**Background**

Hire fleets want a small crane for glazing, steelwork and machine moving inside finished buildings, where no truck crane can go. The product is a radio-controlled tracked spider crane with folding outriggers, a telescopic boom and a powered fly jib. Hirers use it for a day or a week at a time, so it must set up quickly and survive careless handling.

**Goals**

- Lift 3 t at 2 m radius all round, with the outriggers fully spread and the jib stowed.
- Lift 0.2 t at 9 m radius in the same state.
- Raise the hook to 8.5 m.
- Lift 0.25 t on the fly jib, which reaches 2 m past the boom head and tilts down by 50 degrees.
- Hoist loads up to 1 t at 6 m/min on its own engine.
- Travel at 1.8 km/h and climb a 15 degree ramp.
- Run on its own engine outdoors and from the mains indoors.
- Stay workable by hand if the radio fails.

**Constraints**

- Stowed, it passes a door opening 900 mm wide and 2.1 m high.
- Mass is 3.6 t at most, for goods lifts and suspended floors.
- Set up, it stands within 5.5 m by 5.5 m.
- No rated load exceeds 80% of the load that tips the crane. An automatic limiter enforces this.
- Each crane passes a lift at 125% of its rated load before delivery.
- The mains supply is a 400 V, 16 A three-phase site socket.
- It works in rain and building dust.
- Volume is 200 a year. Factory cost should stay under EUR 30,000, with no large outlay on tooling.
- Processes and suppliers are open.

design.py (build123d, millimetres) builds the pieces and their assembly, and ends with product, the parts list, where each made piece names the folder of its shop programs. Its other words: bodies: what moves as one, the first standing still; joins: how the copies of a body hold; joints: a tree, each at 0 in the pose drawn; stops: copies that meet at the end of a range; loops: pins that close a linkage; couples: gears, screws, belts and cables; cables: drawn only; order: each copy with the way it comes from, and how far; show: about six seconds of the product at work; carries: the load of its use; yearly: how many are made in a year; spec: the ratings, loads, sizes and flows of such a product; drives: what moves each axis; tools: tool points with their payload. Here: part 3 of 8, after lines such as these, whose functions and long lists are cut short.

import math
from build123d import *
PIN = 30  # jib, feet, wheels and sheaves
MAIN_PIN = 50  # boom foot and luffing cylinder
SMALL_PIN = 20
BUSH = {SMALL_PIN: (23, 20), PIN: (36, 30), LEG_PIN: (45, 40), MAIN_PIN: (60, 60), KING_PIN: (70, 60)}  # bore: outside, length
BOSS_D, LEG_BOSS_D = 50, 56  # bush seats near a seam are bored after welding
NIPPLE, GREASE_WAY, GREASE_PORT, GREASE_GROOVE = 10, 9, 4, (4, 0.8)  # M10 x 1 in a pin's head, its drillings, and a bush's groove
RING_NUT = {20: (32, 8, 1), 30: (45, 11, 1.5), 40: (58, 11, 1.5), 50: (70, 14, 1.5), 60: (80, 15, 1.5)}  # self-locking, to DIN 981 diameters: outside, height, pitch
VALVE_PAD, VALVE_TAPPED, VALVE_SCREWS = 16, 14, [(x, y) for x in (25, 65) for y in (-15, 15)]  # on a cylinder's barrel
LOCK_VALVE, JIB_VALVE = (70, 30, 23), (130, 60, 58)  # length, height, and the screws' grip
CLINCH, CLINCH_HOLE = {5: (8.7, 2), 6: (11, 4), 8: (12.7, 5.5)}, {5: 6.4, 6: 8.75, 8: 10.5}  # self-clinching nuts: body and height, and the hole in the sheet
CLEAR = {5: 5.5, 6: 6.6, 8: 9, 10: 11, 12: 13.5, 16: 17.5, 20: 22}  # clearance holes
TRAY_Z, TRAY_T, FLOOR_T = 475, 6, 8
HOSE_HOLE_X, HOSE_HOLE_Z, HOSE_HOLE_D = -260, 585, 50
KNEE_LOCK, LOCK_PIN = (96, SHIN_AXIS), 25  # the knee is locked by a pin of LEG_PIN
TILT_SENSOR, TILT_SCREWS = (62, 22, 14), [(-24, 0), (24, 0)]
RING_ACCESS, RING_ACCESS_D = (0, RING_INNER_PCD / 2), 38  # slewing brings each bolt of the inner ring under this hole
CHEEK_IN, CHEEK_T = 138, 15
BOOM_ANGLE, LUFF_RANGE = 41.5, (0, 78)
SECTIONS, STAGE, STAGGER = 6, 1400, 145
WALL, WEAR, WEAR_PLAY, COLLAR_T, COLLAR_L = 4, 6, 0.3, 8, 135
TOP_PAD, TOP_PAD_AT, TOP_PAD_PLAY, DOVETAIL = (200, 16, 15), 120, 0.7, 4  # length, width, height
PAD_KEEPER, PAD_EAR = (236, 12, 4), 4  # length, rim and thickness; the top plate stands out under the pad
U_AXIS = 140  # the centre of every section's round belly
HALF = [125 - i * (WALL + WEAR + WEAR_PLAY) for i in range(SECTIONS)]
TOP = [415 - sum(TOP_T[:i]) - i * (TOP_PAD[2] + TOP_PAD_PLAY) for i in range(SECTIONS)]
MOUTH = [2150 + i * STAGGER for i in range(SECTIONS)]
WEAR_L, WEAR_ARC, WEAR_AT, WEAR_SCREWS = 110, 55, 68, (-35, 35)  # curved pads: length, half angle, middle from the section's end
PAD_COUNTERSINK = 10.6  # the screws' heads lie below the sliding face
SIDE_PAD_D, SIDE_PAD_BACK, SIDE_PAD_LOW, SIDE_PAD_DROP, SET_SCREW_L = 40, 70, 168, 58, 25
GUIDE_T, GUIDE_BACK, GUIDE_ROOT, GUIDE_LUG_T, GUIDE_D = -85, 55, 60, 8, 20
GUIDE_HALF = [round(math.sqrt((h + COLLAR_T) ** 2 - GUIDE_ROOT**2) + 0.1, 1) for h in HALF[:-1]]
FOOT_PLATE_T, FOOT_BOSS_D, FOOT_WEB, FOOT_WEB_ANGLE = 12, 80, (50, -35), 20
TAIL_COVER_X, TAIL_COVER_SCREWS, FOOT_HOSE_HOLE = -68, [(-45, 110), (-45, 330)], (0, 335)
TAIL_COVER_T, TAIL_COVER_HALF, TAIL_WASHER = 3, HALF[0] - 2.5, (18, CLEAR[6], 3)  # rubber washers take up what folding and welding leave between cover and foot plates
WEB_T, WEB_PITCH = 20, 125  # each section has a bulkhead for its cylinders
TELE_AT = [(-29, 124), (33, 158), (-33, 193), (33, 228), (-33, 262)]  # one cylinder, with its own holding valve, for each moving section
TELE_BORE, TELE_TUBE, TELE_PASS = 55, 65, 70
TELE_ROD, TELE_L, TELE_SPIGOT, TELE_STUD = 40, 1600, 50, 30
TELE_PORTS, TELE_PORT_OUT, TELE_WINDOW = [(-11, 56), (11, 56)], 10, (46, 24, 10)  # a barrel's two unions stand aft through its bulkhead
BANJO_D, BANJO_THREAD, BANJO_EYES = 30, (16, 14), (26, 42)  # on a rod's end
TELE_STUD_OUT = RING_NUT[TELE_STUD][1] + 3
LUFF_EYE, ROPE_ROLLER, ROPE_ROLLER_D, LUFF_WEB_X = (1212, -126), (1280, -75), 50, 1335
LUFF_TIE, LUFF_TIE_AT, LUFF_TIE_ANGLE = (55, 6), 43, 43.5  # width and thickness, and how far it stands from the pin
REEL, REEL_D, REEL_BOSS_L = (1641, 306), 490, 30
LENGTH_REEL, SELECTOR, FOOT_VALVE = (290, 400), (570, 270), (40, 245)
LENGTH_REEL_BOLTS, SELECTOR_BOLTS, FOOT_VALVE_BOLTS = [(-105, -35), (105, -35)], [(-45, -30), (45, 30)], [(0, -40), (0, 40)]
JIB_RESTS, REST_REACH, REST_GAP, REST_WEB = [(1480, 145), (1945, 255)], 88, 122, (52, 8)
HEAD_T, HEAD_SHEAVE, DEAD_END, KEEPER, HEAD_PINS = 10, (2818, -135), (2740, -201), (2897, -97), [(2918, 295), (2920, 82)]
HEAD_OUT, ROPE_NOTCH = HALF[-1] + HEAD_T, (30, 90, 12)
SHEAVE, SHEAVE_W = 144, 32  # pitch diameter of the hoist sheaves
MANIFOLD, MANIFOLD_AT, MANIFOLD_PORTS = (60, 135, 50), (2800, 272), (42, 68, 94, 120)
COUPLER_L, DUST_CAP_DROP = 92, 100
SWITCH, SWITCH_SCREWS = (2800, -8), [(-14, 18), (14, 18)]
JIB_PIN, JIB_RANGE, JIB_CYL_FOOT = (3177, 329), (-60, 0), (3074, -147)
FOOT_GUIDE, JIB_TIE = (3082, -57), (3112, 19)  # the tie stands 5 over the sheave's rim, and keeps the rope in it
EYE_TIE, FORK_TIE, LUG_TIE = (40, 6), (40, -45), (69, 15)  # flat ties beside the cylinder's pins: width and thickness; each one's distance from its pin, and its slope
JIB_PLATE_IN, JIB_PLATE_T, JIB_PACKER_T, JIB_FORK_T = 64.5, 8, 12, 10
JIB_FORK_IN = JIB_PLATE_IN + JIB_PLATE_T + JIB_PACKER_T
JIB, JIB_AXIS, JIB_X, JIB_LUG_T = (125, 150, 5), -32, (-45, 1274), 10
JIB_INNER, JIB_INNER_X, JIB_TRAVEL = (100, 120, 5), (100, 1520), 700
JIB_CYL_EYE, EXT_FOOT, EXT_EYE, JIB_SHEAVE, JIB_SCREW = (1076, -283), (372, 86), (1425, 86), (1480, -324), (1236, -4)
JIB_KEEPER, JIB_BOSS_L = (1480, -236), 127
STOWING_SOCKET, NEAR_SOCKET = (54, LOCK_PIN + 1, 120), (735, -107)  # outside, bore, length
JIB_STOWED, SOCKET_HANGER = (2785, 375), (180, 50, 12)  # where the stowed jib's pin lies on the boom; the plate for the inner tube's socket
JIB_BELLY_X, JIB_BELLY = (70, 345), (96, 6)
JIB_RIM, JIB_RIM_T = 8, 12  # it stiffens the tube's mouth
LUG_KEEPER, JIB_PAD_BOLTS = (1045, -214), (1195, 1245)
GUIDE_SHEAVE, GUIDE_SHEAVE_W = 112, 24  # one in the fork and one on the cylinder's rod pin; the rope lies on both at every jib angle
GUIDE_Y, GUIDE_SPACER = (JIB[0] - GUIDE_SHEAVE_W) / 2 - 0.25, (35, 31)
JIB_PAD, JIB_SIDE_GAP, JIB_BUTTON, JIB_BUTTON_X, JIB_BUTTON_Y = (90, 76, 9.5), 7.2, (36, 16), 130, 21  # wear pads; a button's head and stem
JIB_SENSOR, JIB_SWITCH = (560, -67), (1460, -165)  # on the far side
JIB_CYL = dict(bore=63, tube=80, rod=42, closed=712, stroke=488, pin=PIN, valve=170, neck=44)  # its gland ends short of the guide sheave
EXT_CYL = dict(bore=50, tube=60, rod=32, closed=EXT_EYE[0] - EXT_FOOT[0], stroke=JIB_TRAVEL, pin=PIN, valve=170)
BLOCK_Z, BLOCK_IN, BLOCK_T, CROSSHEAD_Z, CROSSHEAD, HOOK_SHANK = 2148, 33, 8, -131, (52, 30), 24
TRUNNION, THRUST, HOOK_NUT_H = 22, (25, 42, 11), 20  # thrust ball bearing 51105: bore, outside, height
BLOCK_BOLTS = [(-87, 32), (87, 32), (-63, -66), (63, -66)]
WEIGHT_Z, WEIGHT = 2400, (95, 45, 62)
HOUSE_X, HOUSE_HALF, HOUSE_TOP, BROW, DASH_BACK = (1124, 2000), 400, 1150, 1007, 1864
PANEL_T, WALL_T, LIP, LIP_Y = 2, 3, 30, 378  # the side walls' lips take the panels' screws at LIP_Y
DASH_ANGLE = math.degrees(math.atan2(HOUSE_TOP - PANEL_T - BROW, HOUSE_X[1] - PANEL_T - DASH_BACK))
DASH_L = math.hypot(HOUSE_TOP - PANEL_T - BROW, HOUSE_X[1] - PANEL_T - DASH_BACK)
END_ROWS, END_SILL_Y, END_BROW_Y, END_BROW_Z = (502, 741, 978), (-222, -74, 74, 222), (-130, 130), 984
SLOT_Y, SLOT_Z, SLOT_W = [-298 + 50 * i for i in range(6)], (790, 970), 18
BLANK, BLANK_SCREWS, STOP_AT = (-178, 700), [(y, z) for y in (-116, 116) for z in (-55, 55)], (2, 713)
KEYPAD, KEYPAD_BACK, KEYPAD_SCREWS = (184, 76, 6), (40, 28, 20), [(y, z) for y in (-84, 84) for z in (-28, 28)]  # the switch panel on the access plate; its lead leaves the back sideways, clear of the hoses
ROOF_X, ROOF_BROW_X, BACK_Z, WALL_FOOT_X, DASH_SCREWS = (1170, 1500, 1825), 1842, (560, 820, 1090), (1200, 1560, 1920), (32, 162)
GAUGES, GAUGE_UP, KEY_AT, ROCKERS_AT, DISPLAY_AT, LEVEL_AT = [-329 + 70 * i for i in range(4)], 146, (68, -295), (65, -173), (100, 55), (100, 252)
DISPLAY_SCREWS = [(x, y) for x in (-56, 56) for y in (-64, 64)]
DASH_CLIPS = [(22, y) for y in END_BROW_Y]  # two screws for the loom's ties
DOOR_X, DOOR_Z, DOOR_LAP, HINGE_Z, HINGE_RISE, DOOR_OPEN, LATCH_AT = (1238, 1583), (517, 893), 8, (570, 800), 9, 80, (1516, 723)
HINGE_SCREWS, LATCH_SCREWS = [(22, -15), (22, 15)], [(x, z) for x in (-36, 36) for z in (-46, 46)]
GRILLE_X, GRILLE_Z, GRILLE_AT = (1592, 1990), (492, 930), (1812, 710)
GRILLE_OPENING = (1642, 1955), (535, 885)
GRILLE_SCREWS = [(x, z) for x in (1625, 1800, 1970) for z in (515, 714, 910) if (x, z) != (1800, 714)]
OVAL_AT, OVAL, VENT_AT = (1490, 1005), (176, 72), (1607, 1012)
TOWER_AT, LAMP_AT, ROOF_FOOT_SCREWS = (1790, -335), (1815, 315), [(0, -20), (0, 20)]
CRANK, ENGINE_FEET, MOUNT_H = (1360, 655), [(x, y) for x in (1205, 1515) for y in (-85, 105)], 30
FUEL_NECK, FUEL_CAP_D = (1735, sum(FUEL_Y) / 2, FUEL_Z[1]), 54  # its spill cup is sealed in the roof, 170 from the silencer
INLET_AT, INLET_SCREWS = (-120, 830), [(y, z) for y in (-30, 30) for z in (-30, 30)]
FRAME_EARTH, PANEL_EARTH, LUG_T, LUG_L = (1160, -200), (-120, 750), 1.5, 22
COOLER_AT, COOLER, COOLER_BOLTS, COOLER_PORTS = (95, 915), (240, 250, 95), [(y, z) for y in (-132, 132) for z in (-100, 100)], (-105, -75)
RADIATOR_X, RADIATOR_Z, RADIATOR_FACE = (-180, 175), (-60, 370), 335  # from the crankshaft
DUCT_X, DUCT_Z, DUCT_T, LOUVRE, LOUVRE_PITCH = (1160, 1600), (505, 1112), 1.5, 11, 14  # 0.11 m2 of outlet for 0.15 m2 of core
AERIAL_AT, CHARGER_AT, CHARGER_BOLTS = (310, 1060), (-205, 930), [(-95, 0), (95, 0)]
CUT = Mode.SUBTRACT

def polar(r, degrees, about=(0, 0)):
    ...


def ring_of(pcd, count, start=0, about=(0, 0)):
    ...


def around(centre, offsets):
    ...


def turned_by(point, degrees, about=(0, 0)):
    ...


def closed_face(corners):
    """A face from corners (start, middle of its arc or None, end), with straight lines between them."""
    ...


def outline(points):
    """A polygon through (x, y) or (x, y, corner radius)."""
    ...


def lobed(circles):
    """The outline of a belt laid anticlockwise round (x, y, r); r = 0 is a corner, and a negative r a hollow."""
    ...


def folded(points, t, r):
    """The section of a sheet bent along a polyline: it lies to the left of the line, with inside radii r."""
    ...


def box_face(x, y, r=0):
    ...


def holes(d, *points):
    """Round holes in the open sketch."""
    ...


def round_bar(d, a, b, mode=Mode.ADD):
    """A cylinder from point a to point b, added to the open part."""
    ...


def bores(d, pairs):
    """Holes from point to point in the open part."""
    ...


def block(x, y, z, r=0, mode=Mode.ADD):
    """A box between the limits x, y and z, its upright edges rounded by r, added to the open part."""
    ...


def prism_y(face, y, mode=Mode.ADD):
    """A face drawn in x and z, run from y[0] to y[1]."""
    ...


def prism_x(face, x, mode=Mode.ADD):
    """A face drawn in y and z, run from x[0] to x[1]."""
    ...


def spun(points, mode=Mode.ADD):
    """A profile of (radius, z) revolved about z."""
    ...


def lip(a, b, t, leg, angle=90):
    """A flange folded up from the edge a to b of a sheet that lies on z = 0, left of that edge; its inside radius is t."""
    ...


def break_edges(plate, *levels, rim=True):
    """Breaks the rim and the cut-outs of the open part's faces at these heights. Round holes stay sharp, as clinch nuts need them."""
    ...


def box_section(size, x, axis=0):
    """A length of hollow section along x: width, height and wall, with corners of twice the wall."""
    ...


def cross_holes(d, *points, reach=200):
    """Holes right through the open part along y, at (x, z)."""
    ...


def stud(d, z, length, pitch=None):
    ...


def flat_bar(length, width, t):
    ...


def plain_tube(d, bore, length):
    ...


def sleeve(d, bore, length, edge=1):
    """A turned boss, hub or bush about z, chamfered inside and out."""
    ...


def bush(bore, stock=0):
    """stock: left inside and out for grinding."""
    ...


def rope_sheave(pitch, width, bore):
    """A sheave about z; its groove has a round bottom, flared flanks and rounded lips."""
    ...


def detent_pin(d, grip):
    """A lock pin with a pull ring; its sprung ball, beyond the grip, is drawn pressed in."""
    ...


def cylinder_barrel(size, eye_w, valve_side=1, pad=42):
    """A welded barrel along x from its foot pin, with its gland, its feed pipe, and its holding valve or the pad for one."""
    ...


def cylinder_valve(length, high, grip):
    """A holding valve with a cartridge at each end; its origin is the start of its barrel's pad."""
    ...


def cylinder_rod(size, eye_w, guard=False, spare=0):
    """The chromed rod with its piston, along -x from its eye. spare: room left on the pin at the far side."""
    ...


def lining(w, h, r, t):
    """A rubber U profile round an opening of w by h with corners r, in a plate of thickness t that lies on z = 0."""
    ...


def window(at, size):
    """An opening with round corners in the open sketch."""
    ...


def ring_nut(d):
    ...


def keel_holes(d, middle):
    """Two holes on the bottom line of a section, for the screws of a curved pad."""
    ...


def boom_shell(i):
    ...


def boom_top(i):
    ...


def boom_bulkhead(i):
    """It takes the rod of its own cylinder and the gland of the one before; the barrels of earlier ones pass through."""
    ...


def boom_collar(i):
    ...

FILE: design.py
def curved_pad(inside, hole, countersunk=False):
    at = lambda r, a: Vector(*polar(r, 270 + a, (0, U_AXIS)))
    outside = inside + WEAR
    with BuildPart() as pad:
        prism_x(closed_face([(at(outside, -WEAR_ARC), at(outside, 0), at(outside, WEAR_ARC)), (at(inside, WEAR_ARC), at(inside, 0), at(inside, -WEAR_ARC))]), (-WEAR_L / 2, WEAR_L / 2))
        keel_holes(hole, 0)
        if countersunk:
            add([Solid.make_cone(PAD_COUNTERSINK / 2, 2, PAD_COUNTERSINK / 2 - 2, Plane((x, 0, U_AXIS - outside))) for x in WEAR_SCREWS], mode=CUT)
    return pad.part


def guide_bar(i):
    half = GUIDE_HALF[i]
    with BuildPart() as bar:
        round_bar(GUIDE_D, (0, 0, -half), (0, 0, half))
        for s in (-1, 1):
            spun([(0, s * half), (4, s * half), (4, s * (half - 16)), (3.4, s * (half - 16)), (3.4, s * (half - 20)), (0, s * (half - 22))], CUT)
    return bar.part


def make_shell_1():
    return boom_shell(0)


def make_top_plate_1():
    return boom_top(0)


def make_collar_1():
    return boom_collar(0)


def make_mouth_pad_1():
    return curved_pad(HALF[0] - WALL - WEAR, 8.2)


def make_bulkhead_1():
    return boom_bulkhead(0)


def make_guide_bar_1():
    return guide_bar(0)


def make_shell_2():
    return boom_shell(1)


def make_top_plate_2():
    return boom_top(1)


def make_collar_2():
    return boom_collar(1)


def make_mouth_pad_2():
    return curved_pad(HALF[1] - WALL - WEAR, 8.2)


def make_bulkhead_2():
    return boom_bulkhead(1)


def make_guide_bar_2():
    return guide_bar(1)


def make_tail_pad_2():
    return curved_pad(HALF[1], 4.5, countersunk=True)


def make_shell_3():
    return boom_shell(2)


def make_top_plate_3():
    return boom_top(2)


def make_collar_3():
    return boom_collar(2)


def make_mouth_pad_3():
    return curved_pad(HALF[2] - WALL - WEAR, 8.2)


def make_bulkhead_3():
    return boom_bulkhead(2)


def make_guide_bar_3():
    return guide_bar(2)


def make_tail_pad_3():
    return curved_pad(HALF[2], 4.5, countersunk=True)


def make_shell_4():
    return boom_shell(3)


def make_top_plate_4():
    return boom_top(3)


def make_collar_4():
    return boom_collar(3)


def make_mouth_pad_4():
    return curved_pad(HALF[3] - WALL - WEAR, 8.2)


def make_bulkhead_4():
    return boom_bulkhead(3)


def make_guide_bar_4():
    return guide_bar(3)


def make_tail_pad_4():
    return curved_pad(HALF[3], 4.5, countersunk=True)


def make_shell_5():
    return boom_shell(4)


def make_top_plate_5():
    return boom_top(4)


def make_collar_5():
    return boom_collar(4)


def make_mouth_pad_5():
    return curved_pad(HALF[4] - WALL - WEAR, 8.2)


def make_bulkhead_5():
    return boom_bulkhead(4)


def make_guide_bar_5():
    return guide_bar(4)


def make_tail_pad_5():
    return curved_pad(HALF[4], 4.5, countersunk=True)


def make_shell_6():
    return boom_shell(5)


def make_top_plate_6():
    return boom_top(5)


def make_bulkhead_6():
    return boom_bulkhead(5)


def make_tail_pad_6():
    return curved_pad(HALF[5], 4.5, countersunk=True)


def make_guide_lug():
    with BuildPart() as lug:
        with BuildSketch():
            add(lobed([(45, U_AXIS - GUIDE_ROOT, 0), (-45, U_AXIS - GUIDE_ROOT, 0), (0, GUIDE_T, 24)]))
            holes(CLEAR[8], (0, GUIDE_T))
        extrude(amount=GUIDE_LUG_T)
    return lug.part


def dovetail(play=0):
    half, width = TOP_PAD[0] / 2 + play, TOP_PAD[1] + play
    return outline([(half, 0), (-half, 0), (-half - DOVETAIL, -width), (half + DOVETAIL, -width)])


def make_top_pad():
    with BuildPart() as pad:
        extrude(dovetail(), amount=TOP_PAD[2])
    return pad.part


def make_pad_keeper():
    length, rim, t = PAD_KEEPER
    with BuildPart() as keeper:
        with BuildSketch():
            add(box_face((-length / 2, length / 2), (-TOP_PAD[1] - rim, -3)))
            add(dovetail(0.2), mode=CUT)
        extrude(amount=t)
    return keeper.part


def make_side_pad():
    r = SIDE_PAD_D / 2
    with BuildPart() as pad:
        spun([(0, -WALL - WEAR), (r - 1.5, -WALL - WEAR), (r, 1.5 - WALL - WEAR), (r, 0), (9, 0), (9, -WALL), (0, -WALL)])
    return pad.part


def make_telescope_cylinder():
    """Along z from the bulkhead that its threaded gland passes through."""
    r, bore, rod, back = TELE_TUBE / 2, TELE_BORE / 2, TELE_ROD / 2 + 0.05, -WEB_T - RING_NUT[TELE_SPIGOT][1] - 3
    with BuildPart() as barrel:
        spun([(rod, back), (TELE_SPIGOT / 2, back), (TELE_SPIGOT / 2, 0), (r, 0), (r, TELE_L - 40), (r - 12, TELE_L), (0, TELE_L), (0, STAGE + 120), (bore, STAGE + 120), (bore, 60), (rod, 60)])
    return barrel.part


def make_telescope_rod():
    end, piston, back = WEB_PITCH + STAGE + 120, TELE_BORE / 2 - 0.05, -WEB_T - TELE_STUD_OUT
    with BuildPart() as rod:
        spun([(0, back), (TELE_STUD / 2, back), (TELE_STUD / 2, 0), (TELE_ROD / 2, 0), (TELE_ROD / 2, end - 60), (piston, end - 60), (piston, end), (0, end)])
        round_bar(BANJO_THREAD[0], (0, 0, back), (0, 0, back + BANJO_THREAD[1] + 3), CUT)
    return rod.part


def make_sequence_valve():
    half = TELE_WINDOW[0] / 2 - 1
    with BuildPart() as valve:  # on the barrel's gland end
        block((-half, half), (TELE_BORE / 2, TELE_PORTS[0][1] + 12), (1, 32))
        round_bar(TELE_TUBE, (0, 0, 0), (0, 0, 32), CUT)
        for x, y in TELE_PORTS:
            round_bar(18, (x, y, 1), (x, y, -WEB_T - TELE_PORT_OUT))
    return valve.part


def make_rod_banjo():
    (d, deep), top = BANJO_THREAD, BANJO_EYES[1] + 7
    with BuildPart() as banjo:
        spun([(0, -deep), (d / 2, -deep), (d / 2, 0), (12, 0), (12, top), (0, top)])
        for z in BANJO_EYES:
            round_bar(BANJO_D, (0, 0, z - 7), (0, 0, z + 7))
        with BuildSketch(Plane.XY.offset(top)):
            RegularPolygon(11, 6, major_radius=False)
        extrude(amount=6)
    return banjo.part

def nut_seat(d):
    return stud(d, 0.5 - WEB_T, -RING_NUT[d][1] - 3.5, RING_NUT[d][2])


def make_boom_foot_plate():
    with BuildPart() as plate:
        with BuildSketch():
            add(lobed([(0, 0, 64), (600, 185, 45), (600, 310, 45), (430, 385, 30), (-20, 375, 40), (-40, 340, 35)]))
            holes(FOOT_BOSS_D + 0.4, (0, 0))
            holes(8, *around(LENGTH_REEL, LENGTH_REEL_BOLTS), *around(SELECTOR, SELECTOR_BOLTS), *around(FOOT_VALVE, FOOT_VALVE_BOLTS))
            holes(CLEAR[6], *TAIL_COVER_SCREWS)
            holes(HOSE_HOLE_D, FOOT_HOSE_HOLE)  # hoses to the first telescope rod
        extrude(amount=FOOT_PLATE_T)
    return plate.part


def make_boom_foot_boss():
    return sleeve(FOOT_BOSS_D, BUSH[MAIN_PIN][0], 2 * CHEEK_IN - 0.6)


def make_boom_foot_web():
    slope = math.sin(math.radians(FOOT_WEB_ANGLE))
    with BuildPart() as web:
        with BuildSketch():
            add(box_face((0, 360), (-HALF[0], HALF[0])))
            with Locations(((U_AXIS - FOOT_WEB[1]) / slope, 0)):
                Ellipse((HALF[0] + 0.1) / slope, HALF[0] + 0.1, mode=CUT)
        extrude(amount=8)
    return web.part


def make_boom_tail_cover():
    half, t = TAIL_COVER_HALF, TAIL_COVER_T
    with BuildPart() as cover:
        extrude(Pos(0, 0, 60) * folded([(TAIL_COVER_X + 35, half), (TAIL_COVER_X, half), (TAIL_COVER_X, -half), (TAIL_COVER_X + 35, -half)], t, t), amount=310, dir=(0, 0, 1))
        cross_holes(CLINCH_HOLE[6], *TAIL_COVER_SCREWS)
    return cover.part


def make_rubber_washer():
    return plain_tube(*TAIL_WASHER)


def make_luffing_plate():
    with BuildPart() as plate:
        with BuildSketch():
            add(lobed([(*LUFF_EYE, 52), (*ROPE_ROLLER, 42), (1392, 85, 24), (1390, 235, 25), (1310, 300, 26), (1135, 245, 24)]))
            add(box_face((1170, 1300), (220, 242), 10.9), mode=CUT)  # plug weld
            holes(MAIN_PIN, LUFF_EYE)
            holes(SMALL_PIN, ROPE_ROLLER)
        extrude(amount=FOOT_PLATE_T)
    return plate.part


def make_luffing_tie():
    with BuildPart() as tie:
        block((0, LUFF_TIE[0]), (-HALF[0], HALF[0]), (0, LUFF_TIE[1]))
    return tie.part


def make_luffing_web():
    with BuildPart() as web:
        with BuildSketch():
            add(box_face((-HALF[0], HALF[0]), (-28, 85)))
            holes(2 * HALF[0] + 0.2, (0, U_AXIS))
        extrude(amount=FOOT_PLATE_T)
    return web.part


ROPE_ROLLER_L = HALF[0] - 0.5


def make_rope_roller():
    return sleeve(ROPE_ROLLER_D, BUSH[SMALL_PIN][0], ROPE_ROLLER_L)  # plain, as the rope wanders with the drum's turns; it bends 8 degrees at most here


def make_jib_rest():
    with BuildPart() as rest:
        with BuildSketch():
            add(lobed([(-60, 0, 0), (60, 0, 0), (0, REST_REACH, STOWING_SOCKET[0] / 2 - 2)]))
            holes(LOCK_PIN, (0, REST_REACH))
        extrude(amount=FOOT_PLATE_T)
    return rest.part


def make_jib_rest_web():
    return flat_bar(REST_WEB[0], REST_GAP, REST_WEB[1])


def make_jib_lock_pin():
    return detent_pin(LOCK_PIN, REST_GAP + 2 * FOOT_PLATE_T)


def make_reel_boss():
    h = REEL_BOSS_L / 2
    with BuildPart() as boss:
        spun([(10, -h), (44, -h), (45, 1 - h), (45, h - 1), (44, h), (10, h)])
    return boss.part


def make_hose_reel_hub():
    with BuildPart() as hub:
        spun([(11, 0), (45, 0), (45, 10), (35, 10), (35, 112), (82, 112), (82, 170), (76, 174), (76, 270, 10), (RING_ACCESS_D / 2, 270), (RING_ACCESS_D / 2, 40), (11, 40)])
        for a in range(15, 360, 60):  # the spring cover's screws
            round_bar(9, (*polar(80, a), 155), (*polar(85, a), 155))
            round_bar(4, (*polar(83, a), 155), (*polar(85, a), 155), CUT)
    return hub.part


def make_hose_reel():
    r = REEL_D / 2
    with BuildPart() as reel:
        spun([(35.05, 10.3), (60, 10.3), (60, 20), (r - 12, 20), (r - 8, 12), (r, 12, 3), (r, 24, 3), (r - 22, 24), (r - 22, 98), (r, 98, 3), (r, 110, 3), (r - 8, 110), (r - 12, 102), (95, 102), (90, 111.7), (35.05, 111.7)])
    return reel.part


def make_length_reel():
    with BuildPart() as reel:
        block((-122, 122), (-52, -18), (0, 8), 8)
        round_bar(175, (0, 20, 0), (0, 20, 85))
        block((-78, 78), (-58, 98), (85, 185), 18)
        chamfer(reel.faces().sort_by(Axis.Z)[-1].edges(), 8)
        bores(CLEAR[8], [((x, y, 0), (x, y, 8)) for x, y in LENGTH_REEL_BOLTS])
    return reel.part


def make_selector_valve():
    with BuildPart() as valve:
        block((-60, 60), (-45, 45), (0, 60), 5)
        round_bar(44, (0, 0, 60), (0, 0, 105))
        for y in (-30, -10, 10, 30):
            round_bar(17, (-85, y, 42), (-55, y, 42))
        for x in (-30, -10, 10, 30):
            round_bar(13, (x, 40, 20), (x + 35, 150, 20))
        for x in (-25, 25):
            round_bar(17, (x, -70, 42), (x, -40, 42))
        bores(CLEAR[8], [((x, y, 0), (x, y, 60)) for x, y in SELECTOR_BOLTS])
    return valve.part


def make_holding_valve():
    with BuildPart() as valve:
        block((-28, 28), (-55, 55), (0, 35), 4)
        round_bar(20, (0, -78, 18), (0, -50, 18))
        for y in (-18, 18):
            round_bar(17, (0, y, 35), (0, y, 52))
        bores(CLEAR[8], [((x, y, 0), (x, y, 35)) for x, y in FOOT_VALVE_BOLTS])
    return valve.part


def make_hose_peg():
    return plain_tube(28, 0, 95)


def make_cable_eye():
    with BuildPart() as eye:
        spun([(0, -8), (4, -8), (4, 0), (10, 0), (9, 6), (0, 6)])
        with Locations(Pos(0, 0, 19) * Rot(0, 90, 0)):
            Torus(14, 4)
    return eye.part


def make_head_plate():
    butt = MOUTH[-2] + WEAR_PLAY  # drawn in, the head bears on the mouth of the section before
    with BuildPart() as plate:
        with BuildSketch():
            add(lobed([(*DEAD_END, 30), (*HEAD_SHEAVE, 86), (2905, -85, 22), (*HEAD_PINS[1], 36), (*HEAD_PINS[0], 38), (butt, TOP[-1], 0), (butt, 40, 0)]))
            holes(PIN, HEAD_SHEAVE, DEAD_END, *HEAD_PINS)
            holes(CLEAR[10], KEEPER)
            holes(5, *around(SWITCH, SWITCH_SCREWS))
        extrude(amount=HEAD_T)
    return plate.part


def make_head_end():
    with BuildPart() as end:
        with BuildSketch():
            add(box_face((-HALF[-1], HALF[-1]), (-35, TOP[-1] + 8)))
            holes(TELE_PASS, TELE_AT[-1])  # the last cylinder goes in here
            window((GUIDE_Y, -35), ROPE_NOTCH)  # the rope to the jib passes here
        extrude(amount=8)
    return end.part


def make_hose_manifold():
    with BuildPart() as manifold:
        block((-MANIFOLD[0] / 2, MANIFOLD[0] / 2), (-MANIFOLD[1], 0), (-MANIFOLD[2] / 2, MANIFOLD[2] / 2))
        bores(14, [((-MANIFOLD[0] / 2, -y, 0), (MANIFOLD[0] / 2, -y, 0)) for y in MANIFOLD_PORTS])
    return manifold.part


def make_hose_end():
    with BuildPart() as end:
        with BuildSketch():
            RegularPolygon(9.5, 6, major_radius=False)
        extrude(amount=18)
        spun([(0, -12), (7, -12), (7, 22), (9, 22), (9, 48), (0, 48)])
        round_bar(6, (0, 0, -12), (0, 0, 48), CUT)
    return end.part


def make_quick_coupler():
    with BuildPart() as coupler:
        with BuildSketch(Plane.XY, Plane.XY.offset(COUPLER_L - 26)):
            RegularPolygon(9.5, 6, major_radius=False)
        extrude(amount=12)
        spun([(3, -12), (7, -12), (7, 12), (8, 12), (8, 24), (11, 24), (12, 26), (12, 38), (11, 39), (11, 45), (12, 46), (12, 58), (9, 60), (9, COUPLER_L), (3, COUPLER_L)])
        round_bar(6, (0, 0, 0), (0, 0, COUPLER_L), CUT)
    return coupler.part


def make_dust_cap():
    below = lambda by: xz(polar(by, -BOOM_ANGLE, (10, 20)))
    with BuildPart() as cap:  # it hangs by a strap from a ring on its coupler's neck
        round_bar(23, (0, 0, 17), (0, 0, 23))
        round_bar(3, below(0), below(DUST_CAP_DROP + 1))
        round_bar(22, below(DUST_CAP_DROP), below(DUST_CAP_DROP + 28))
        bores(16, [((0, 0, 17), (0, 0, 23)), (below(DUST_CAP_DROP + 3), below(DUST_CAP_DROP + 28))])
    return cap.part


def make_hoist_sheave():
    return rope_sheave(SHEAVE, SHEAVE_W, BUSH[PIN][0])


def make_sheave_bush():
    wide, deep = GREASE_GROOVE
    with BuildPart() as grooved:  # knurled outside, to hold in the nylon
        add(bush(PIN))
        round_bar(PIN + 2 * deep, (0, 0, -wide / 2), (0, 0, wide / 2), CUT)
    return grooved.part


def make_head_spacer():
    return plain_tube(42, 31, HALF[-1] - SHEAVE_W - 0.5)


def make_head_washer():
    return plain_tube(42, 31, HALF[-1] - 2 * SHEAVE_W - 0.8)


def make_socket_spacer():
    return plain_tube(38, 31, 2 * HALF[-1] - 0.1)


def make_jib_spacer():
    return plain_tube(42, 31, JIB_INNER[0] - SHEAVE_W - 0.7)


def make_overwind_switch():
    with BuildPart() as switch:
        block((-22, 22), (-35, 45), (0, 36), 6)
        round_bar(12, (0, -35, 20), (0, -50, 20))
        bores(CLEAR[5], [((x, y, 0), (x, y, 36)) for x, y in SWITCH_SCREWS])
    return switch.part


SOCKET_T, SOCKET_L, SOCKET_EYE = 28, 230, 40


def make_rope_socket():
    with BuildPart() as socket:
        with BuildSketch():
            add(lobed([(0, -2, 30), (-22, -130, 6), (0, 14 - SOCKET_L, 14), (22, -130, 6)]))
            holes(SOCKET_EYE, (0, -1.9))
            add(box_face((-9, 9), (-120, -40), 8), mode=CUT)
        extrude(amount=SOCKET_T)
    return socket.part


# ======== Hook block


def make_block_cheek():
    half = [(56, CROSSHEAD_Z - 28, 16), (62, -92, 20), (100, -52, 25), (108, 36, 25), (58, 86, 25)]
    with BuildPart() as cheek:
        with BuildSketch():
            add(outline(half + [(-x, z, r) for x, z, r in half[::-1]]))
            holes(PIN, (0, 0))
            holes(CLEAR[10], *BLOCK_BOLTS)
            holes(TRUNNION, (0, CROSSHEAD_Z))
        extrude(amount=BLOCK_T)
    return cheek.part


def make_block_spacer():
    return plain_tube(16, 11, 2 * BLOCK_IN)


def crosshead_blank():
    r, pin, shoulder, end = CROSSHEAD[0] / 2, (TRUNNION - 1) / 2, BLOCK_IN - 0.5, BLOCK_IN + BLOCK_T + 3
    half = [(pin - 1, end), (pin, end - 1), (pin, shoulder), (r - 1, shoulder), (r, shoulder - 1)]
    with BuildPart() as blank:
        spun([(0, end), *half, *((x, -z) for x, z in half[::-1]), (0, -end)])
    return blank.part


def make_crosshead():
    with BuildPart() as head:  # it rocks on its trunnions, along z; the hook's shank lies along y
        add(crosshead_blank())
        cross_holes(THRUST[0], (0, 0))
        bores(THRUST[1] + 0.5, [((0, s * CROSSHEAD[1] / 2, 0), (0, s * CROSSHEAD[0], 0)) for s in (-1, 1)])
    return head.part


def make_thrust_bearing():
    return plain_tube(THRUST[1], THRUST[0] + 1, THRUST[2] - 3.05)  # the housing washer with the balls


def make_thrust_washer():
    return plain_tube(THRUST[1], THRUST[0], 3)


def make_hook():
    eye = (0, -135)
    sections = [((0, -CROSSHEAD[1] - 1), 0, 17, 17), ((-3, -55), 12, 17, 17), ((-21, -84), 42, 19, 18), (polar(52, 160, eye), 25, 22, 19), (polar(53, 195, eye), -15, 24, 19), (polar(53, 230, eye), -50, 24, 19),
                (polar(52, 265, eye), -85, 23, 19), (polar(50, 300, eye), -120, 20, 17), (polar(47, 335, eye), -155, 16, 14), ((47, -122), -185, 11, 11), ((48, -98), -180, 5, 6)]
    with BuildPart() as hook:
        loft([Plane((x, 0, z), x_dir=(math.cos(math.radians(a)), 0, -math.sin(math.radians(a))), z_dir=(math.sin(math.radians(a)), 0, math.cos(math.radians(a)))) * Face(Wire(Edge.make_ellipse(max(p, q) + 0.01, min(p, q))))
              for (x, z), a, p, q in sections])
        round_bar(HOOK_SHANK, (0, 0, -CROSSHEAD[1] - 6), (0, 0, THRUST[2] + HOOK_NUT_H))
        round_bar(THRUST[0] - 0.1, (0, 0, -CROSSHEAD[1] - 6), (0, 0, THRUST[2] - 0.5))
        round_bar(8, (4, 0, -58), (45, 0, -108))  # the latch
    return hook.part


def make_hook_nut():
    return plain_tube(42, HOOK_SHANK, HOOK_NUT_H)


WEIGHT_HOLE = 42


def make_overwind_weight():
    with BuildPart() as weight:
        block((WEIGHT_HOLE + 22 - WEIGHT[0], WEIGHT_HOLE + 22), (-WEIGHT[1] / 2, WEIGHT[1] / 2), (0, WEIGHT[2]))
        round_bar(24, (WEIGHT_HOLE, 0, 0), (WEIGHT_HOLE, 0, WEIGHT[2]), CUT)
        cross_holes(9, (0, WEIGHT[2] - 10))
    return weight.part


# ======== Fly jib


def make_jib_bracket_plate():
    with BuildPart() as plate:
        with BuildSketch():
            add(lobed([(*HEAD_PINS[1], 32), (3130, 60, 25), (*JIB_PIN, 62), (3000, 375, 25), (*HEAD_PINS[0], 32)]))
            holes(PIN, JIB_PIN, *HEAD_PINS)
        extrude(amount=JIB_PLATE_T)
    return plate.part


def make_jib_packer():
    with BuildPart() as packer:
        with BuildSketch():
            add(box_face((2975, 3125), (50, 110), 10))
        extrude(amount=JIB_PACKER_T)
    return packer.part


def make_jib_fork_plate():
    with BuildPart() as plate:
        with BuildSketch():
            add(lobed([(*HEAD_PINS[1], 36), (2950, -20, -55), (*JIB_CYL_FOOT, 52), (3130, 20, 25), (3110, 78, 22)]))
            holes(PIN, JIB_CYL_FOOT, FOOT_GUIDE, HEAD_PINS[1])
            holes(25.4, JIB_TIE)
        extrude(amount=JIB_FORK_T)
    return plate.part


def make_jib_bracket_web():
    with BuildPart() as web:
        with BuildSketch():
            add(box_face((-JIB_PLATE_IN, JIB_PLATE_IN), (55, 380)))
        extrude(amount=JIB_FORK_T)
    return web.part


def make_jib_tie():
    return plain_tube(25, 0, 2 * (JIB_FORK_IN + JIB_FORK_T) + 8)


def make_fork_tie():
    return flat_bar(EYE_TIE[0], 2 * JIB_FORK_IN, EYE_TIE[1])


def make_guide_spacer():
    return plain_tube(*GUIDE_SPACER, JIB_FORK_IN + GUIDE_Y - GUIDE_SHEAVE_W / 2 - 0.25)


def make_guide_washer():
    return plain_tube(*GUIDE_SPACER, JIB_FORK_IN - GUIDE_Y - GUIDE_SHEAVE_W / 2 - 0.25)


def make_jib_tube():
    with BuildPart() as tube:
        box_section(JIB, JIB_X)
        cross_holes(BOSS_D, (0, -JIB_AXIS))
        cross_holes(CLEAR[16], (JIB_SCREW[0], JIB_SCREW[1] - JIB_AXIS))
        bores(8, [((x, 0, -JIB[1]), (x, 0, JIB[1])) for x in JIB_PAD_BOLTS])
        bores(5, [((x, 0, z - JIB_AXIS), (x, JIB[0], z - JIB_AXIS)) for x, z in around(JIB_SENSOR, TILT_SCREWS)])
    return tube.part


def make_jib_boss():
    return sleeve(BOSS_D - 0.2, BUSH[PIN][0], JIB_BOSS_L)


def make_jib_cylinder_lug():
    with BuildPart() as lug:
        with BuildSketch():
            add(lobed([(*JIB_CYL_EYE, 46), (*polar(LUG_TIE[0] - 18, LUG_TIE[1] - 90, JIB_CYL_EYE), 32), (1143, 5, 10), (1015, 5, 10), (1012, -150, 10)]))
            add(box_face((1035, 1125), (-30, -14), 7.9), mode=CUT)  # plug weld
            holes(PIN, JIB_CYL_EYE)
            holes(CLEAR[10], LUG_KEEPER)
        extrude(amount=JIB_LUG_T)
    return lug.part


def make_lug_tie():
    return flat_bar(EYE_TIE[0], JIB[0], EYE_TIE[1])


def make_extension_lug():
    with BuildPart() as lug:
        with BuildSketch():
            add(lobed([(*EXT_FOOT, 30), (150, 24, 6), (150, 6, 6), (385, 15, 15)]))
            holes(PIN, EXT_FOOT)
        extrude(amount=JIB_LUG_T)
    return lug.part


def make_jib_doubler():
    with BuildPart() as doubler:
        with BuildSketch():
            add(outline([(190, -96, 6), (355, -96, 5), (225, -14, 20), (112, -14, 6)]))  # the rear edge slants to clear the bracket
        extrude(amount=6)
    return doubler.part


def make_jib_belly_plate():
    with BuildPart() as plate:
        block(JIB_BELLY_X, (-JIB_BELLY[0] / 2, JIB_BELLY[0] / 2), (0, JIB_BELLY[1]), 5)
    return plate.part


def make_jib_mouth_plate():
    with BuildPart() as plate:
        with BuildSketch():
            add(box_face((1180, JIB_X[1] - JIB_RIM_T), (-94, 30), 8))
            holes(16, JIB_SCREW)
        extrude(amount=6)
    return plate.part


def make_jib_rim():
    w, h, wall = JIB
    with BuildPart() as rim:
        with BuildSketch():
            RectangleRounded(w + 2 * JIB_RIM, h + 2 * JIB_RIM, 2 * wall + JIB_RIM)
            RectangleRounded(w + 0.2, h + 0.2, 2 * wall, mode=CUT)
        extrude(amount=JIB_RIM_T)
    return rim.part


def make_jib_stowing_socket():
    return plain_tube(*STOWING_SOCKET)


def make_socket_hanger():
    return flat_bar(*SOCKET_HANGER)


def make_jib_inner_tube():
    with BuildPart() as tube:
        box_section(JIB_INNER, JIB_INNER_X)
        cross_holes(JIB_BUTTON[1], (JIB_BUTTON_X, 0))
        bores(JIB_BUTTON[1], [((JIB_BUTTON_X, y, -JIB[1]), (JIB_BUTTON_X, y, JIB[1])) for y in (-JIB_BUTTON_Y, JIB_BUTTON_Y)])
    return tube.part


def wear_button(high):
    """Its stem sits in a hole at the inner tube's tail."""
    r, stem, deep = JIB_BUTTON[0] / 2, JIB_BUTTON[1] / 2 - 0.05, JIB_INNER[2]
    with BuildPart() as button:
        spun([(0, -deep), (stem - 0.6, -deep), (stem, 0.6 - deep), (stem, 0), (r, 0), (r, high - 1), (r - 1, high), (0, high)])
    return button.part


def make_jib_tail_pad():
    return wear_button(JIB_PAD[2])


def make_jib_tail_guide():
    return wear_button(JIB_SIDE_GAP)


def make_jib_mouth_pad():
    with BuildPart() as pad:
        with BuildSketch():
            with Locations((sum(JIB_PAD_BOLTS) / 2, 0)):
                RectangleRounded(*JIB_PAD[:2], 6)
            holes(8.2, *((x, 0) for x in JIB_PAD_BOLTS))
        extrude(amount=JIB_PAD[2])
    return pad.part


def make_jib_side_pad():
    r = JIB_BUTTON[0] / 2
    with BuildPart() as pad:  # its setting screw stands in the recess
        spun([(0, -JIB_SIDE_GAP), (r - 1, -JIB_SIDE_GAP), (r, 1 - JIB_SIDE_GAP), (r, 0), (8.25, 0), (8.25, -3), (0, -3)])
    return pad.part


def make_guide_sheave():
    return rope_sheave(GUIDE_SHEAVE, GUIDE_SHEAVE_W, PIN + 0.1)  # nylon straight on the pin, at 5 MPa


def make_jib_head_plate():
    with BuildPart() as plate:
        with BuildSketch():
            add(lobed([(*JIB_SHEAVE, 83), (1540, 40, 15), (*EXT_EYE, 34)]))
            holes(PIN, JIB_SHEAVE, EXT_EYE)
            holes(CLEAR[10], JIB_KEEPER)
            holes(5, *around(JIB_SWITCH, SWITCH_SCREWS))
        extrude(amount=JIB_LUG_T)
    return plate.part


def make_jib_nose():
    with BuildPart() as nose:
        with BuildSketch():
            add(box_face((-JIB_INNER[0] / 2, JIB_INNER[0] / 2), (-215, 45)))
            with Locations((0, -160)):
                SlotOverall(85, 44, rotation=90, mode=CUT)
        extrude(amount=6)
    return nose.part


def make_jib_cylinder():
    return cylinder_barrel(JIB_CYL, 2 * JIB_FORK_IN - 1, -1, VALVE_PAD)


def make_jib_holding_valve():
    return cylinder_valve(*JIB_VALVE)


def make_jib_cylinder_rod():
    return cylinder_rod(JIB_CYL, JIB[0] - 1, spare=GUIDE_SHEAVE_W)


def make_extension_cylinder():
    return cylinder_barrel(EXT_CYL, JIB[0] - 1)


def make_extension_cylinder_rod():
    return cylinder_rod(EXT_CYL, JIB_INNER[0] - 1)


# ======== Power housing

FRONT, ROOF = HOUSE_X[1] - PANEL_T, HOUSE_TOP - PANEL_T  # the faces that the panels lie on
HINGE_X = DOOR_X[0] - 1


def dash_point(up, inside=0):
    """x and z of a point on the dash's slope, or inside it."""
    return polar(inside, 270 - DASH_ANGLE, polar(up, 180 - DASH_ANGLE, (FRONT, BROW)))


def side_wall():
    """The far wall: drawn in X and Z, with its outer face on z = 0 and its lips folded inward."""
    t = WALL_T
    back, front, low, high = HOUSE_X[0] + PANEL_T + 2 * t, FRONT - 2 * t, TRAY_Z + 2 * t, ROOF - 2 * t
    slope = math.tan(math.radians(DASH_ANGLE))
    x, z = dash_point(0, 3 * t)
    brow, crest = (front, z + (x - front) * slope), (x - (high - z) / slope, high)
    depth = HOUSE_HALF - LIP_Y
    with BuildPart() as wall:
        with BuildSketch():
            add(outline([(back, low), (front, low), brow, crest, (back, high)]))
            add(box_face((DOOR_X[0] + DOOR_LAP, DOOR_X[1] - DOOR_LAP), (DOOR_Z[0] + DOOR_LAP, DOOR_Z[1] - DOOR_LAP), 10), mode=CUT)
            add(box_face(*GRILLE_OPENING, 10), mode=CUT)
            with Locations(OVAL_AT):
                SlotOverall(*OVAL, rotation=90, mode=CUT)
            with Locations(VENT_AT), GridLocations(24, 44, 5, 3):
                Rectangle(13, 30, mode=CUT)
            holes(CLINCH_HOLE[6], *GRILLE_SCREWS)
            holes(CLINCH_HOLE[5], *((HINGE_X - x, z + dz) for z in HINGE_Z for x, dz in HINGE_SCREWS))
        extrude(amount=t)
        lip((back + 40, low), (front - 40, low), t, LIP)
        lip((front, low + 4), (front, brow[1] - 6), t, LIP)
        lip(dash_point(14, 3 * t), dash_point(DASH_L - 14, 3 * t), t, LIP)
        lip((crest[0] - 6, high), (back + 6, high), t, LIP)
        lip((back, high - 6), (back, low + 4), t, LIP)
        bores(CLINCH_HOLE[8], [((x, TRAY_Z, depth), (x, low, depth)) for x in WALL_FOOT_X])
        bores(CLINCH_HOLE[6], [((FRONT, z, depth), (front, z, depth)) for z in END_ROWS] + [((x, ROOF, depth), (x, high, depth)) for x in ROOF_X] + [((HOUSE_X[0], z, depth), (back, z, depth)) for z in BACK_Z]
              + [((*dash_point(up), depth), (*dash_point(up, 3 * t), depth)) for up in DASH_SCREWS])
    return wall.part


def louvred_wall():
    with BuildPart() as wall:
        add(side_wall())
        with BuildSketch(), Locations((1305, 1003)), GridLocations(LOUVRE_PITCH + 1, 96, 17, 2):  # the radiator's top blows out here
            Rectangle(LOUVRE, 88)
        extrude(amount=WALL_T, mode=CUT)
    return wall.part


def make_far_wall():
    with BuildPart() as wall:
        add(louvred_wall())
        break_edges(wall, 0, rim=False)
    return wall.part


def make_near_wall():
    with BuildPart() as wall:
        add(side_wall().mirror(Plane.XY))
        break_edges(wall, 0, rim=False)
    return wall.part


END_SCREWS = [(s * LIP_Y, z) for s in (-1, 1) for z in END_ROWS] + [(y, END_ROWS[0]) for y in END_SILL_Y] + [(y, END_BROW_Z) for y in END_BROW_Y]


def make_end_panel():
    with BuildPart() as panel:
        with BuildSketch():
            add(box_face((-HOUSE_HALF, HOUSE_HALF), (TRAY_Z, BROW - 2), 2))
            with Locations(*((y, sum(SLOT_Z) / 2) for y in SLOT_Y)):
                SlotOverall(SLOT_Z[1] - SLOT_Z[0], SLOT_W, rotation=90, mode=CUT)
            with Locations(BLANK):
                RectangleRounded(205, 90, 8, mode=CUT)
            holes(22.4, STOP_AT)
            holes(CLEAR[6], *END_SCREWS)
            holes(CLINCH_HOLE[5], *around(BLANK, BLANK_SCREWS))
        extrude(amount=PANEL_T)
        break_edges(panel, 0, PANEL_T)
    return panel.part


def make_access_plate():
    with BuildPart() as plate:
        with BuildSketch():
            RectangleRounded(256, 134, 5)
            holes(CLEAR[5], *BLANK_SCREWS)
            window((0, 0), (KEYPAD_BACK[0] + 4, KEYPAD_BACK[1] + 4, 4))
            holes(CLINCH_HOLE[5], *KEYPAD_SCREWS)
        extrude(amount=PANEL_T)
    return plate.part


def make_switch_panel():
    (length, high, t), (wide, tall, deep) = KEYPAD, KEYPAD_BACK
    with BuildPart() as keypad:
        block((-length / 2, length / 2), (-high / 2, high / 2), (0, t), 6)
        block((-wide / 2, wide / 2), (-tall / 2, tall / 2), (-deep, 0), 2)
        for x in range(-64, 65, 32):  # four columns for the legs, up and down, and one for the jib's selector
            for y in (-15, 15):
                block((x - 12, x + 12), (y - 12, y + 12), (t, t + 4), 4)
        bores(CLEAR[5], [((x, y, 0), (x, y, t)) for x, y in KEYPAD_SCREWS])
    return keypad.part


def make_dash():
    """x runs up the slope and y across; the outer face lies on z = 0."""
    t, half = WALL_T, LIP_Y - 22
    low, high = 2 * t * math.tan(math.radians(45 - DASH_ANGLE / 2)), DASH_L - 2 * t * math.tan(math.radians(DASH_ANGLE / 2))
    with BuildPart() as dash:
        with BuildSketch():
            add(box_face((low, high), (-HOUSE_HALF, HOUSE_HALF), 2))
            holes(52.4, *((GAUGE_UP, y) for y in GAUGES))
            holes(22.4, KEY_AT)
            holes(85.4, LEVEL_AT)
            with Locations(ROCKERS_AT):
                Rectangle(44.3, 72.3, mode=CUT)
            with Locations(DISPLAY_AT):
                RectangleRounded(100, 116, 4, mode=CUT)
            holes(CLINCH_HOLE[5], *around(DISPLAY_AT, DISPLAY_SCREWS))
            holes(CLINCH_HOLE[6], *DASH_CLIPS)
            holes(CLEAR[6], *((up, s * LIP_Y) for up in DASH_SCREWS for s in (-1, 1)))
        extrude(amount=t)
        lip((low, half), (low, -half), t, LIP, 90 - DASH_ANGLE)
        lip((high, -half), (high, half), t, LIP, DASH_ANGLE)
        for corner, along, inward in ((0, polar(BROW - END_BROW_Z, 90 + DASH_ANGLE), DASH_ANGLE), (DASH_L, polar(DASH_BACK - ROOF_BROW_X, DASH_ANGLE), DASH_ANGLE + 90)):
            (x0, z0), (x1, z1) = (polar(deep, inward, (corner + along[0], along[1])) for deep in (-1, t + 1))
            bores(CLINCH_HOLE[6], [((x0, y, z0), (x1, y, z1)) for y in END_BROW_Y])
    return dash.part


ROOF_SCREWS = [(x, s * LIP_Y) for x in ROOF_X for s in (-1, 1)] + [(ROOF_BROW_X, y) for y in END_BROW_Y]


def make_roof():
    with BuildPart() as roof:
        with BuildSketch():
            add(box_face((HOUSE_X[0], DASH_BACK - 2), (-HOUSE_HALF, HOUSE_HALF), 2))
            holes(CLEAR[6], *ROOF_SCREWS)
            holes(CLINCH_HOLE[5], *around(TOWER_AT, ROOF_FOOT_SCREWS), *around(LAMP_AT, ROOF_FOOT_SCREWS))
            holes(18, TOWER_AT, LAMP_AT)
            holes(FUEL_CAP_D + 6, FUEL_NECK[:2])
        extrude(amount=PANEL_T)
        break_edges(roof, 0, PANEL_T)
    return roof.part


BACK_SCREWS = [(s * LIP_Y, z) for s in (-1, 1) for z in BACK_Z]


def make_back_panel():
    with BuildPart() as panel:
        with BuildSketch():
            add(box_face((-HOUSE_HALF, HOUSE_HALF), (TRAY_Z, ROOF), 2))
            with Locations((-200, 960)), GridLocations(40, 90, 6, 2):
                SlotOverall(70, 16, rotation=90, mode=CUT)
            holes(CLEAR[6], PANEL_EARTH, *BACK_SCREWS)
            holes(52, INLET_AT)
            holes(22.4, AERIAL_AT)
            window(COOLER_AT, (COOLER[0] - 20, COOLER[1] - 30, 10))
            holes(CLINCH_HOLE[6], *around(COOLER_AT, COOLER_BOLTS))
            holes(CLINCH_HOLE[5], *around(INLET_AT, INLET_SCREWS))
        extrude(amount=PANEL_T)
        break_edges(panel, 0, PANEL_T)
    return panel.part


def make_mains_inlet():
    with BuildPart() as inlet:
        block((-38, 38), (-38, 38), (0, 6), 6)
        spun([(0, -30), (25, -30), (25, 0), (28, 0), (28, 50), (25, 50), (25, 12), (0, 12)])
        for x, y in ring_of(26, 4, 45):
            round_bar(5, (x, y, 12), (x, y, 44))
        bores(CLEAR[5], [((x, y, 0), (x, y, 6)) for x, y in INLET_SCREWS])
    return inlet.part


def make_oil_cooler():
    w, h, deep = COOLER[0] / 2, COOLER[1] / 2, COOLER[2]
    with BuildPart() as cooler:  # it draws air out of the housing; y points down
        block((-w - 22, w + 22), (-h + 10, h - 10), (0, 3), 6)
        block((-w, w), (-h, h), (0, 63), 6)
        round_bar(2 * w - 10, (0, 0, 63), (0, 0, deep))
        for r in range(42, 110, 10):  # the fan's guard
            spun([(r, deep - 4), (r + 7, deep - 4), (r + 7, deep), (r, deep)], CUT)
        for x in COOLER_PORTS:
            round_bar(26, (x, h, 48), (x, h + 14, 48))
        bores(CLEAR[6], [((x, y, 0), (x, y, 3)) for x, y in COOLER_BOLTS])
    return cooler.part


def make_aerial():
    with BuildPart() as aerial:
        spun([(0, -14), (11, -14), (11, 0), (22, 0), (20, 50, 10), (0, 50)])
    return aerial.part


def earth_lug(d):
    with BuildPart() as lug:  # its teeth bite through to bare metal
        with BuildSketch():
            Circle(d)
            add(box_face((0, LUG_L), (-3, 3)))
            Circle(d / 2 + 0.2, mode=CUT)
        extrude(amount=LUG_T)
        block((LUG_L - 9, LUG_L), (-3, 3), (0, 6))
    return lug.part


DUCT_Y = RADIATOR_FACE + 2
DUCT_MOUTH_AT = CRANK[0] + sum(RADIATOR_X) / 2, CRANK[1] + sum(RADIATOR_Z) / 2
DUCT_MOUTH = RADIATOR_X[1] - RADIATOR_X[0] - 25, RADIATOR_Z[1] - RADIATOR_Z[0] - 20, 12


def make_radiator_duct():
    (x0, x1), (z0, z1), t = DUCT_X, (-DUCT_Z[1], -DUCT_Z[0]), DUCT_T
    leg = HOUSE_HALF - WALL_T - DUCT_Y - 2 * t
    with BuildPart() as duct:  # a tray on the far wall that keeps the radiator's air from turning back; y points down
        with BuildSketch():
            add(box_face((x0, x1), (z0, z1)))
            window((DUCT_MOUTH_AT[0], -DUCT_MOUTH_AT[1]), DUCT_MOUTH)
        extrude(amount=t)
        for a, b in (((x0 + 2, z0), (x1 - 2, z0)), ((x1, z0 + 2), (x1, z1 - 2)), ((x1 - 2, z1), (x0 + 2, z1)), ((x0, z1 - 2), (x0, z0 + 2))):
            lip(a, b, t, leg)
    return duct.part

def make_duct_trim():
    return lining(*DUCT_MOUTH, DUCT_T)


def make_grille():
    with BuildPart() as grille:
        with BuildSketch():
            add(box_face(GRILLE_X, GRILLE_Z, 4))
            with Locations(GRILLE_AT), GridLocations(28, 47, 10, 6):
                Rectangle(17, 36, mode=CUT)
            holes(CLEAR[6], *GRILLE_SCREWS)
        extrude(amount=PANEL_T)
        break_edges(grille, 0, PANEL_T)
    return grille.part


def door_blank():
    add(box_face(DOOR_X, DOOR_Z, 6))
    window(LATCH_AT, (60, 78, 8))
    holes(CLINCH_HOLE[5], *DOOR_NUTS)


DOOR_NUTS = around(LATCH_AT, LATCH_SCREWS) + [(HINGE_X + x, z + dz) for z in HINGE_Z for x, dz in HINGE_SCREWS]


def make_near_door():
    with BuildPart() as door:
        with BuildSketch():
            door_blank()
        extrude(amount=PANEL_T)
        break_edges(door, 0, PANEL_T)
    return door.part


def make_far_door():
    with BuildPart() as door:
        with BuildSketch():
            door_blank()
            with Locations((1372, 705)), GridLocations(LOUVRE_PITCH, 116, 14, 3):  # the radiator blows out here
                Rectangle(LOUVRE, 108, mode=CUT)
            with Locations((1522, 590), (1522, 832)), GridLocations(LOUVRE_PITCH, 0, 7, 1):
                Rectangle(LOUVRE, 86, mode=CUT)
        extrude(amount=PANEL_T)
        break_edges(door, 0, PANEL_T)
    return door.part


def make_hinge_leaf():
    with BuildPart() as leaf:  # the pin lies along y, HINGE_RISE above the wall
        block((-32, -8), (-27, 27), (0, 6), 3)
        for y in (-27, 12):
            block((-12, 0), (y, y + 15), (2.5, 6))
            round_bar(12, (0, y, HINGE_RISE), (0, y + 15, HINGE_RISE))
        round_bar(5, (0, -27, HINGE_RISE), (0, 27, HINGE_RISE))
        bores(CLEAR[5], [((-x, y, 0), (-x, y, 6)) for x, y in HINGE_SCREWS])
    return leaf.part


def make_hinge_flap():
    heel = [turned_by(p, -DOOR_OPEN, (0, HINGE_RISE)) for p in ((0, 6.05 - HINGE_RISE), (-14, 6.05 - HINGE_RISE), (-14, 2), (0, 2))]
    with BuildPart() as flap:
        block((8, 32), (-27, 27), (PANEL_T, PANEL_T + 6), 3)
        block((0, 12), (-11.8, 11.8), (PANEL_T + 1, PANEL_T + 6))
        round_bar(12, (0, -11.8, HINGE_RISE), (0, 11.8, HINGE_RISE))
        prism_y(outline(heel), (-11.8, 11.8))
        cross_holes(5.1, (0, HINGE_RISE))
        bores(CLEAR[5], [((x, y, 0), (x, y, PANEL_T + 6)) for x, y in HINGE_SCREWS])
    return flap.part


def make_latch_dish():
    with BuildPart() as dish:
        block((-46, 46), (-56, 56), (0, 2), 10)
        block((-29.5, 29.5), (-38.5, 38.5), (-14, 0), 8)
        block((-27.5, 27.5), (-36.5, 36.5), (-9, 2), 7, CUT)
        round_bar(12.1, (0, 0, -14), (0, 0, 0), CUT)
        bores(CLEAR[5], [((x, y, 0), (x, y, 2)) for x, y in LATCH_SCREWS])
    return dish.part


def make_latch_handle():
    with BuildPart() as handle:
        round_bar(12, (0, 0, -18), (0, 0, 0))
        round_bar(22, (0, 0, -8.9), (0, 0, 4))
        block((-6, 6), (-25, 25), (-6, 6), 4)
    return handle.part


def make_latch_cam():
    with BuildPart() as cam:
        block((-12, 54), (-10, 10), (-18, -14.1), 4)
        block((50, 54), (-10, 10), (-18, -PANEL_T - WALL_T - 0.1))
        block((50, DOOR_X[1] - LATCH_AT[0] + 6), (-10, 10), (-PANEL_T - WALL_T - 4, -PANEL_T - WALL_T - 0.1))
        round_bar(12, (0, 0, -18), (0, 0, -14), CUT)
    return cam.part


def make_edge_trim():
    return lining(*OVAL[::-1], OVAL[1] / 2, WALL_T)


def panel_dial(d, bezel, deep):
    with BuildPart() as dial:
        spun([(0, -deep), (d / 2, -deep), (d / 2, 0), (bezel / 2, 0), (bezel / 2, 6, 3), (d / 2 - 3, 6), (d / 2 - 4, 3), (0, 3)])
    return dial.part


def make_gauge():
    return panel_dial(52, 60, 45)


def make_gauge_nut():
    return ring_nut(52)


def make_level_gauge():
    return panel_dial(85, 100, 45)


def make_level_gauge_nut():
    return ring_nut(85)


def make_key_switch():
    with BuildPart() as switch:
        spun([(0, -45), (10, -45), (10, -18), (11, -18), (11, 0), (16, 0), (15, 7), (0, 7)])
        prism_y(outline([(-4, 7), (4, 7), (4, 14), (13, 18, 3), (13, 38, 6), (-13, 38, 6), (-13, 18, 3), (-4, 14)]), (-2, 2))
    return switch.part


def make_switch_nut():
    return ring_nut(22)


def make_rocker_switches():
    with BuildPart() as panel:
        block((-28, 28), (-42, 42), (0, 3), 3)
        block((-22, 22), (-36, 36), (-32, 0))
        for s in (-1, 1):
            prism_y(outline([(s * 22, -WALL_T - 0.1), (s * 22.7, -WALL_T - 0.1), (s * 22, -WALL_T - 8)]), (-20, 20))
        block((-20.5, 20.5), (-34.5, 34.5), (-32, -2), mode=CUT)
        for y in (-24, 0, 24):
            prism_y(outline([(-18, 3), (18, 3), (18, 13), (0, 7), (-18, 6)]), (y - 10, y + 10))
    return panel.part


def make_limiter():
    with BuildPart() as limiter:
        block((-64, 64), (-72, 72), (0, 6), 6)
        block((-49, 49), (-57, 57), (-38, 0), 4)
        block((-50, 50), (-58, 58), (4, 6), mode=CUT)
        bores(CLEAR[5], [((x, y, 0), (x, y, 6)) for x, y in DISPLAY_SCREWS])
    return limiter.part


def make_limiter_screen():
    with BuildPart() as screen:
        block((-50, 50), (-58, 58), (4, 5.5))
    return screen.part


def make_stop_bezel():
    with BuildPart() as bezel:
        block((-32, 32), (-34, 34), (0, 22), 5)
        spun([(0, -34), (10, -34), (10, -18), (11, -18), (11, 0), (0, 0)])
        with BuildSketch(Plane.XY.offset(22)), GridLocations(50, 54, 2, 2):  # the lid's screws
            Circle(3.5)
            RegularPolygon(1.5, 6, mode=CUT)
        extrude(amount=2)
    return bezel.part


def make_stop_button():
    with BuildPart() as button:
        spun([(0, 22), (14, 22), (14, 40), (21, 42), (21, 56, 7), (0, 58)])
    return button.part


TOWER_RISE, TOWER_D = 36, 48


def tower_part(x):
    with BuildPart() as lens:
        round_bar(TOWER_D, (x[0], 0, TOWER_RISE), (x[1], 0, TOWER_RISE))
    return lens.part


def make_tower_foot():
    with BuildPart() as foot:
        block((-18, 18), (-29, 29), (0, 5), 8)
        block((-14, 14), (-11, 11), (5, TOWER_RISE))
        round_bar(38, (0, -11, TOWER_RISE), (0, 11, TOWER_RISE))
        round_bar(22, (0, 0, TOWER_RISE), (65, 0, TOWER_RISE))
        round_bar(TOWER_D, (60, 0, TOWER_RISE), (115, 0, TOWER_RISE))
        bores(CLEAR[5], [((x, y, 0), (x, y, 5)) for x, y in ROOF_FOOT_SCREWS])
    return foot.part


def make_green_lens():
    return tower_part((115, 153))


def make_amber_lens():
    return tower_part((153, 191))


def make_red_lens():
    return tower_part((191, 229))


def make_tower_cap():
    return tower_part((229, 268))


def make_work_lamp():
    with BuildPart() as lamp:
        block((-14, 14), (-29, 29), (0, 4), 5)
        block((-10, 10), (-11, 11), (4, 34))
        prism_x(box_face((-56, 56), (28, 112), 10), (-24, 14))
        for y in range(-45, 46, 15):
            block((14, 24), (y - 2, y + 2), (36, 104))
        bores(CLEAR[5], [((x, y, 0), (x, y, 4)) for x, y in ROOF_FOOT_SCREWS])
    return lamp.part


# ======== Inside the housing

ENGINE_FOOT_Z = TRAY_Z + MOUNT_H - CRANK[1]
ENGINE_HOLES = [(x - CRANK[0], y) for x, y in ENGINE_FEET]
PUMP_BOLTS, PUMP_PILOT = [(-53.2, 0), (53.2, 0)], 82.55  # SAE A two-bolt face


def pump_threads(y, depth):
    return [{"male": False, "d": 10, "pitch": 1.5, "from": [x, y, z], "to": [x, y + depth, z]} for x, z in PUMP_BOLTS]
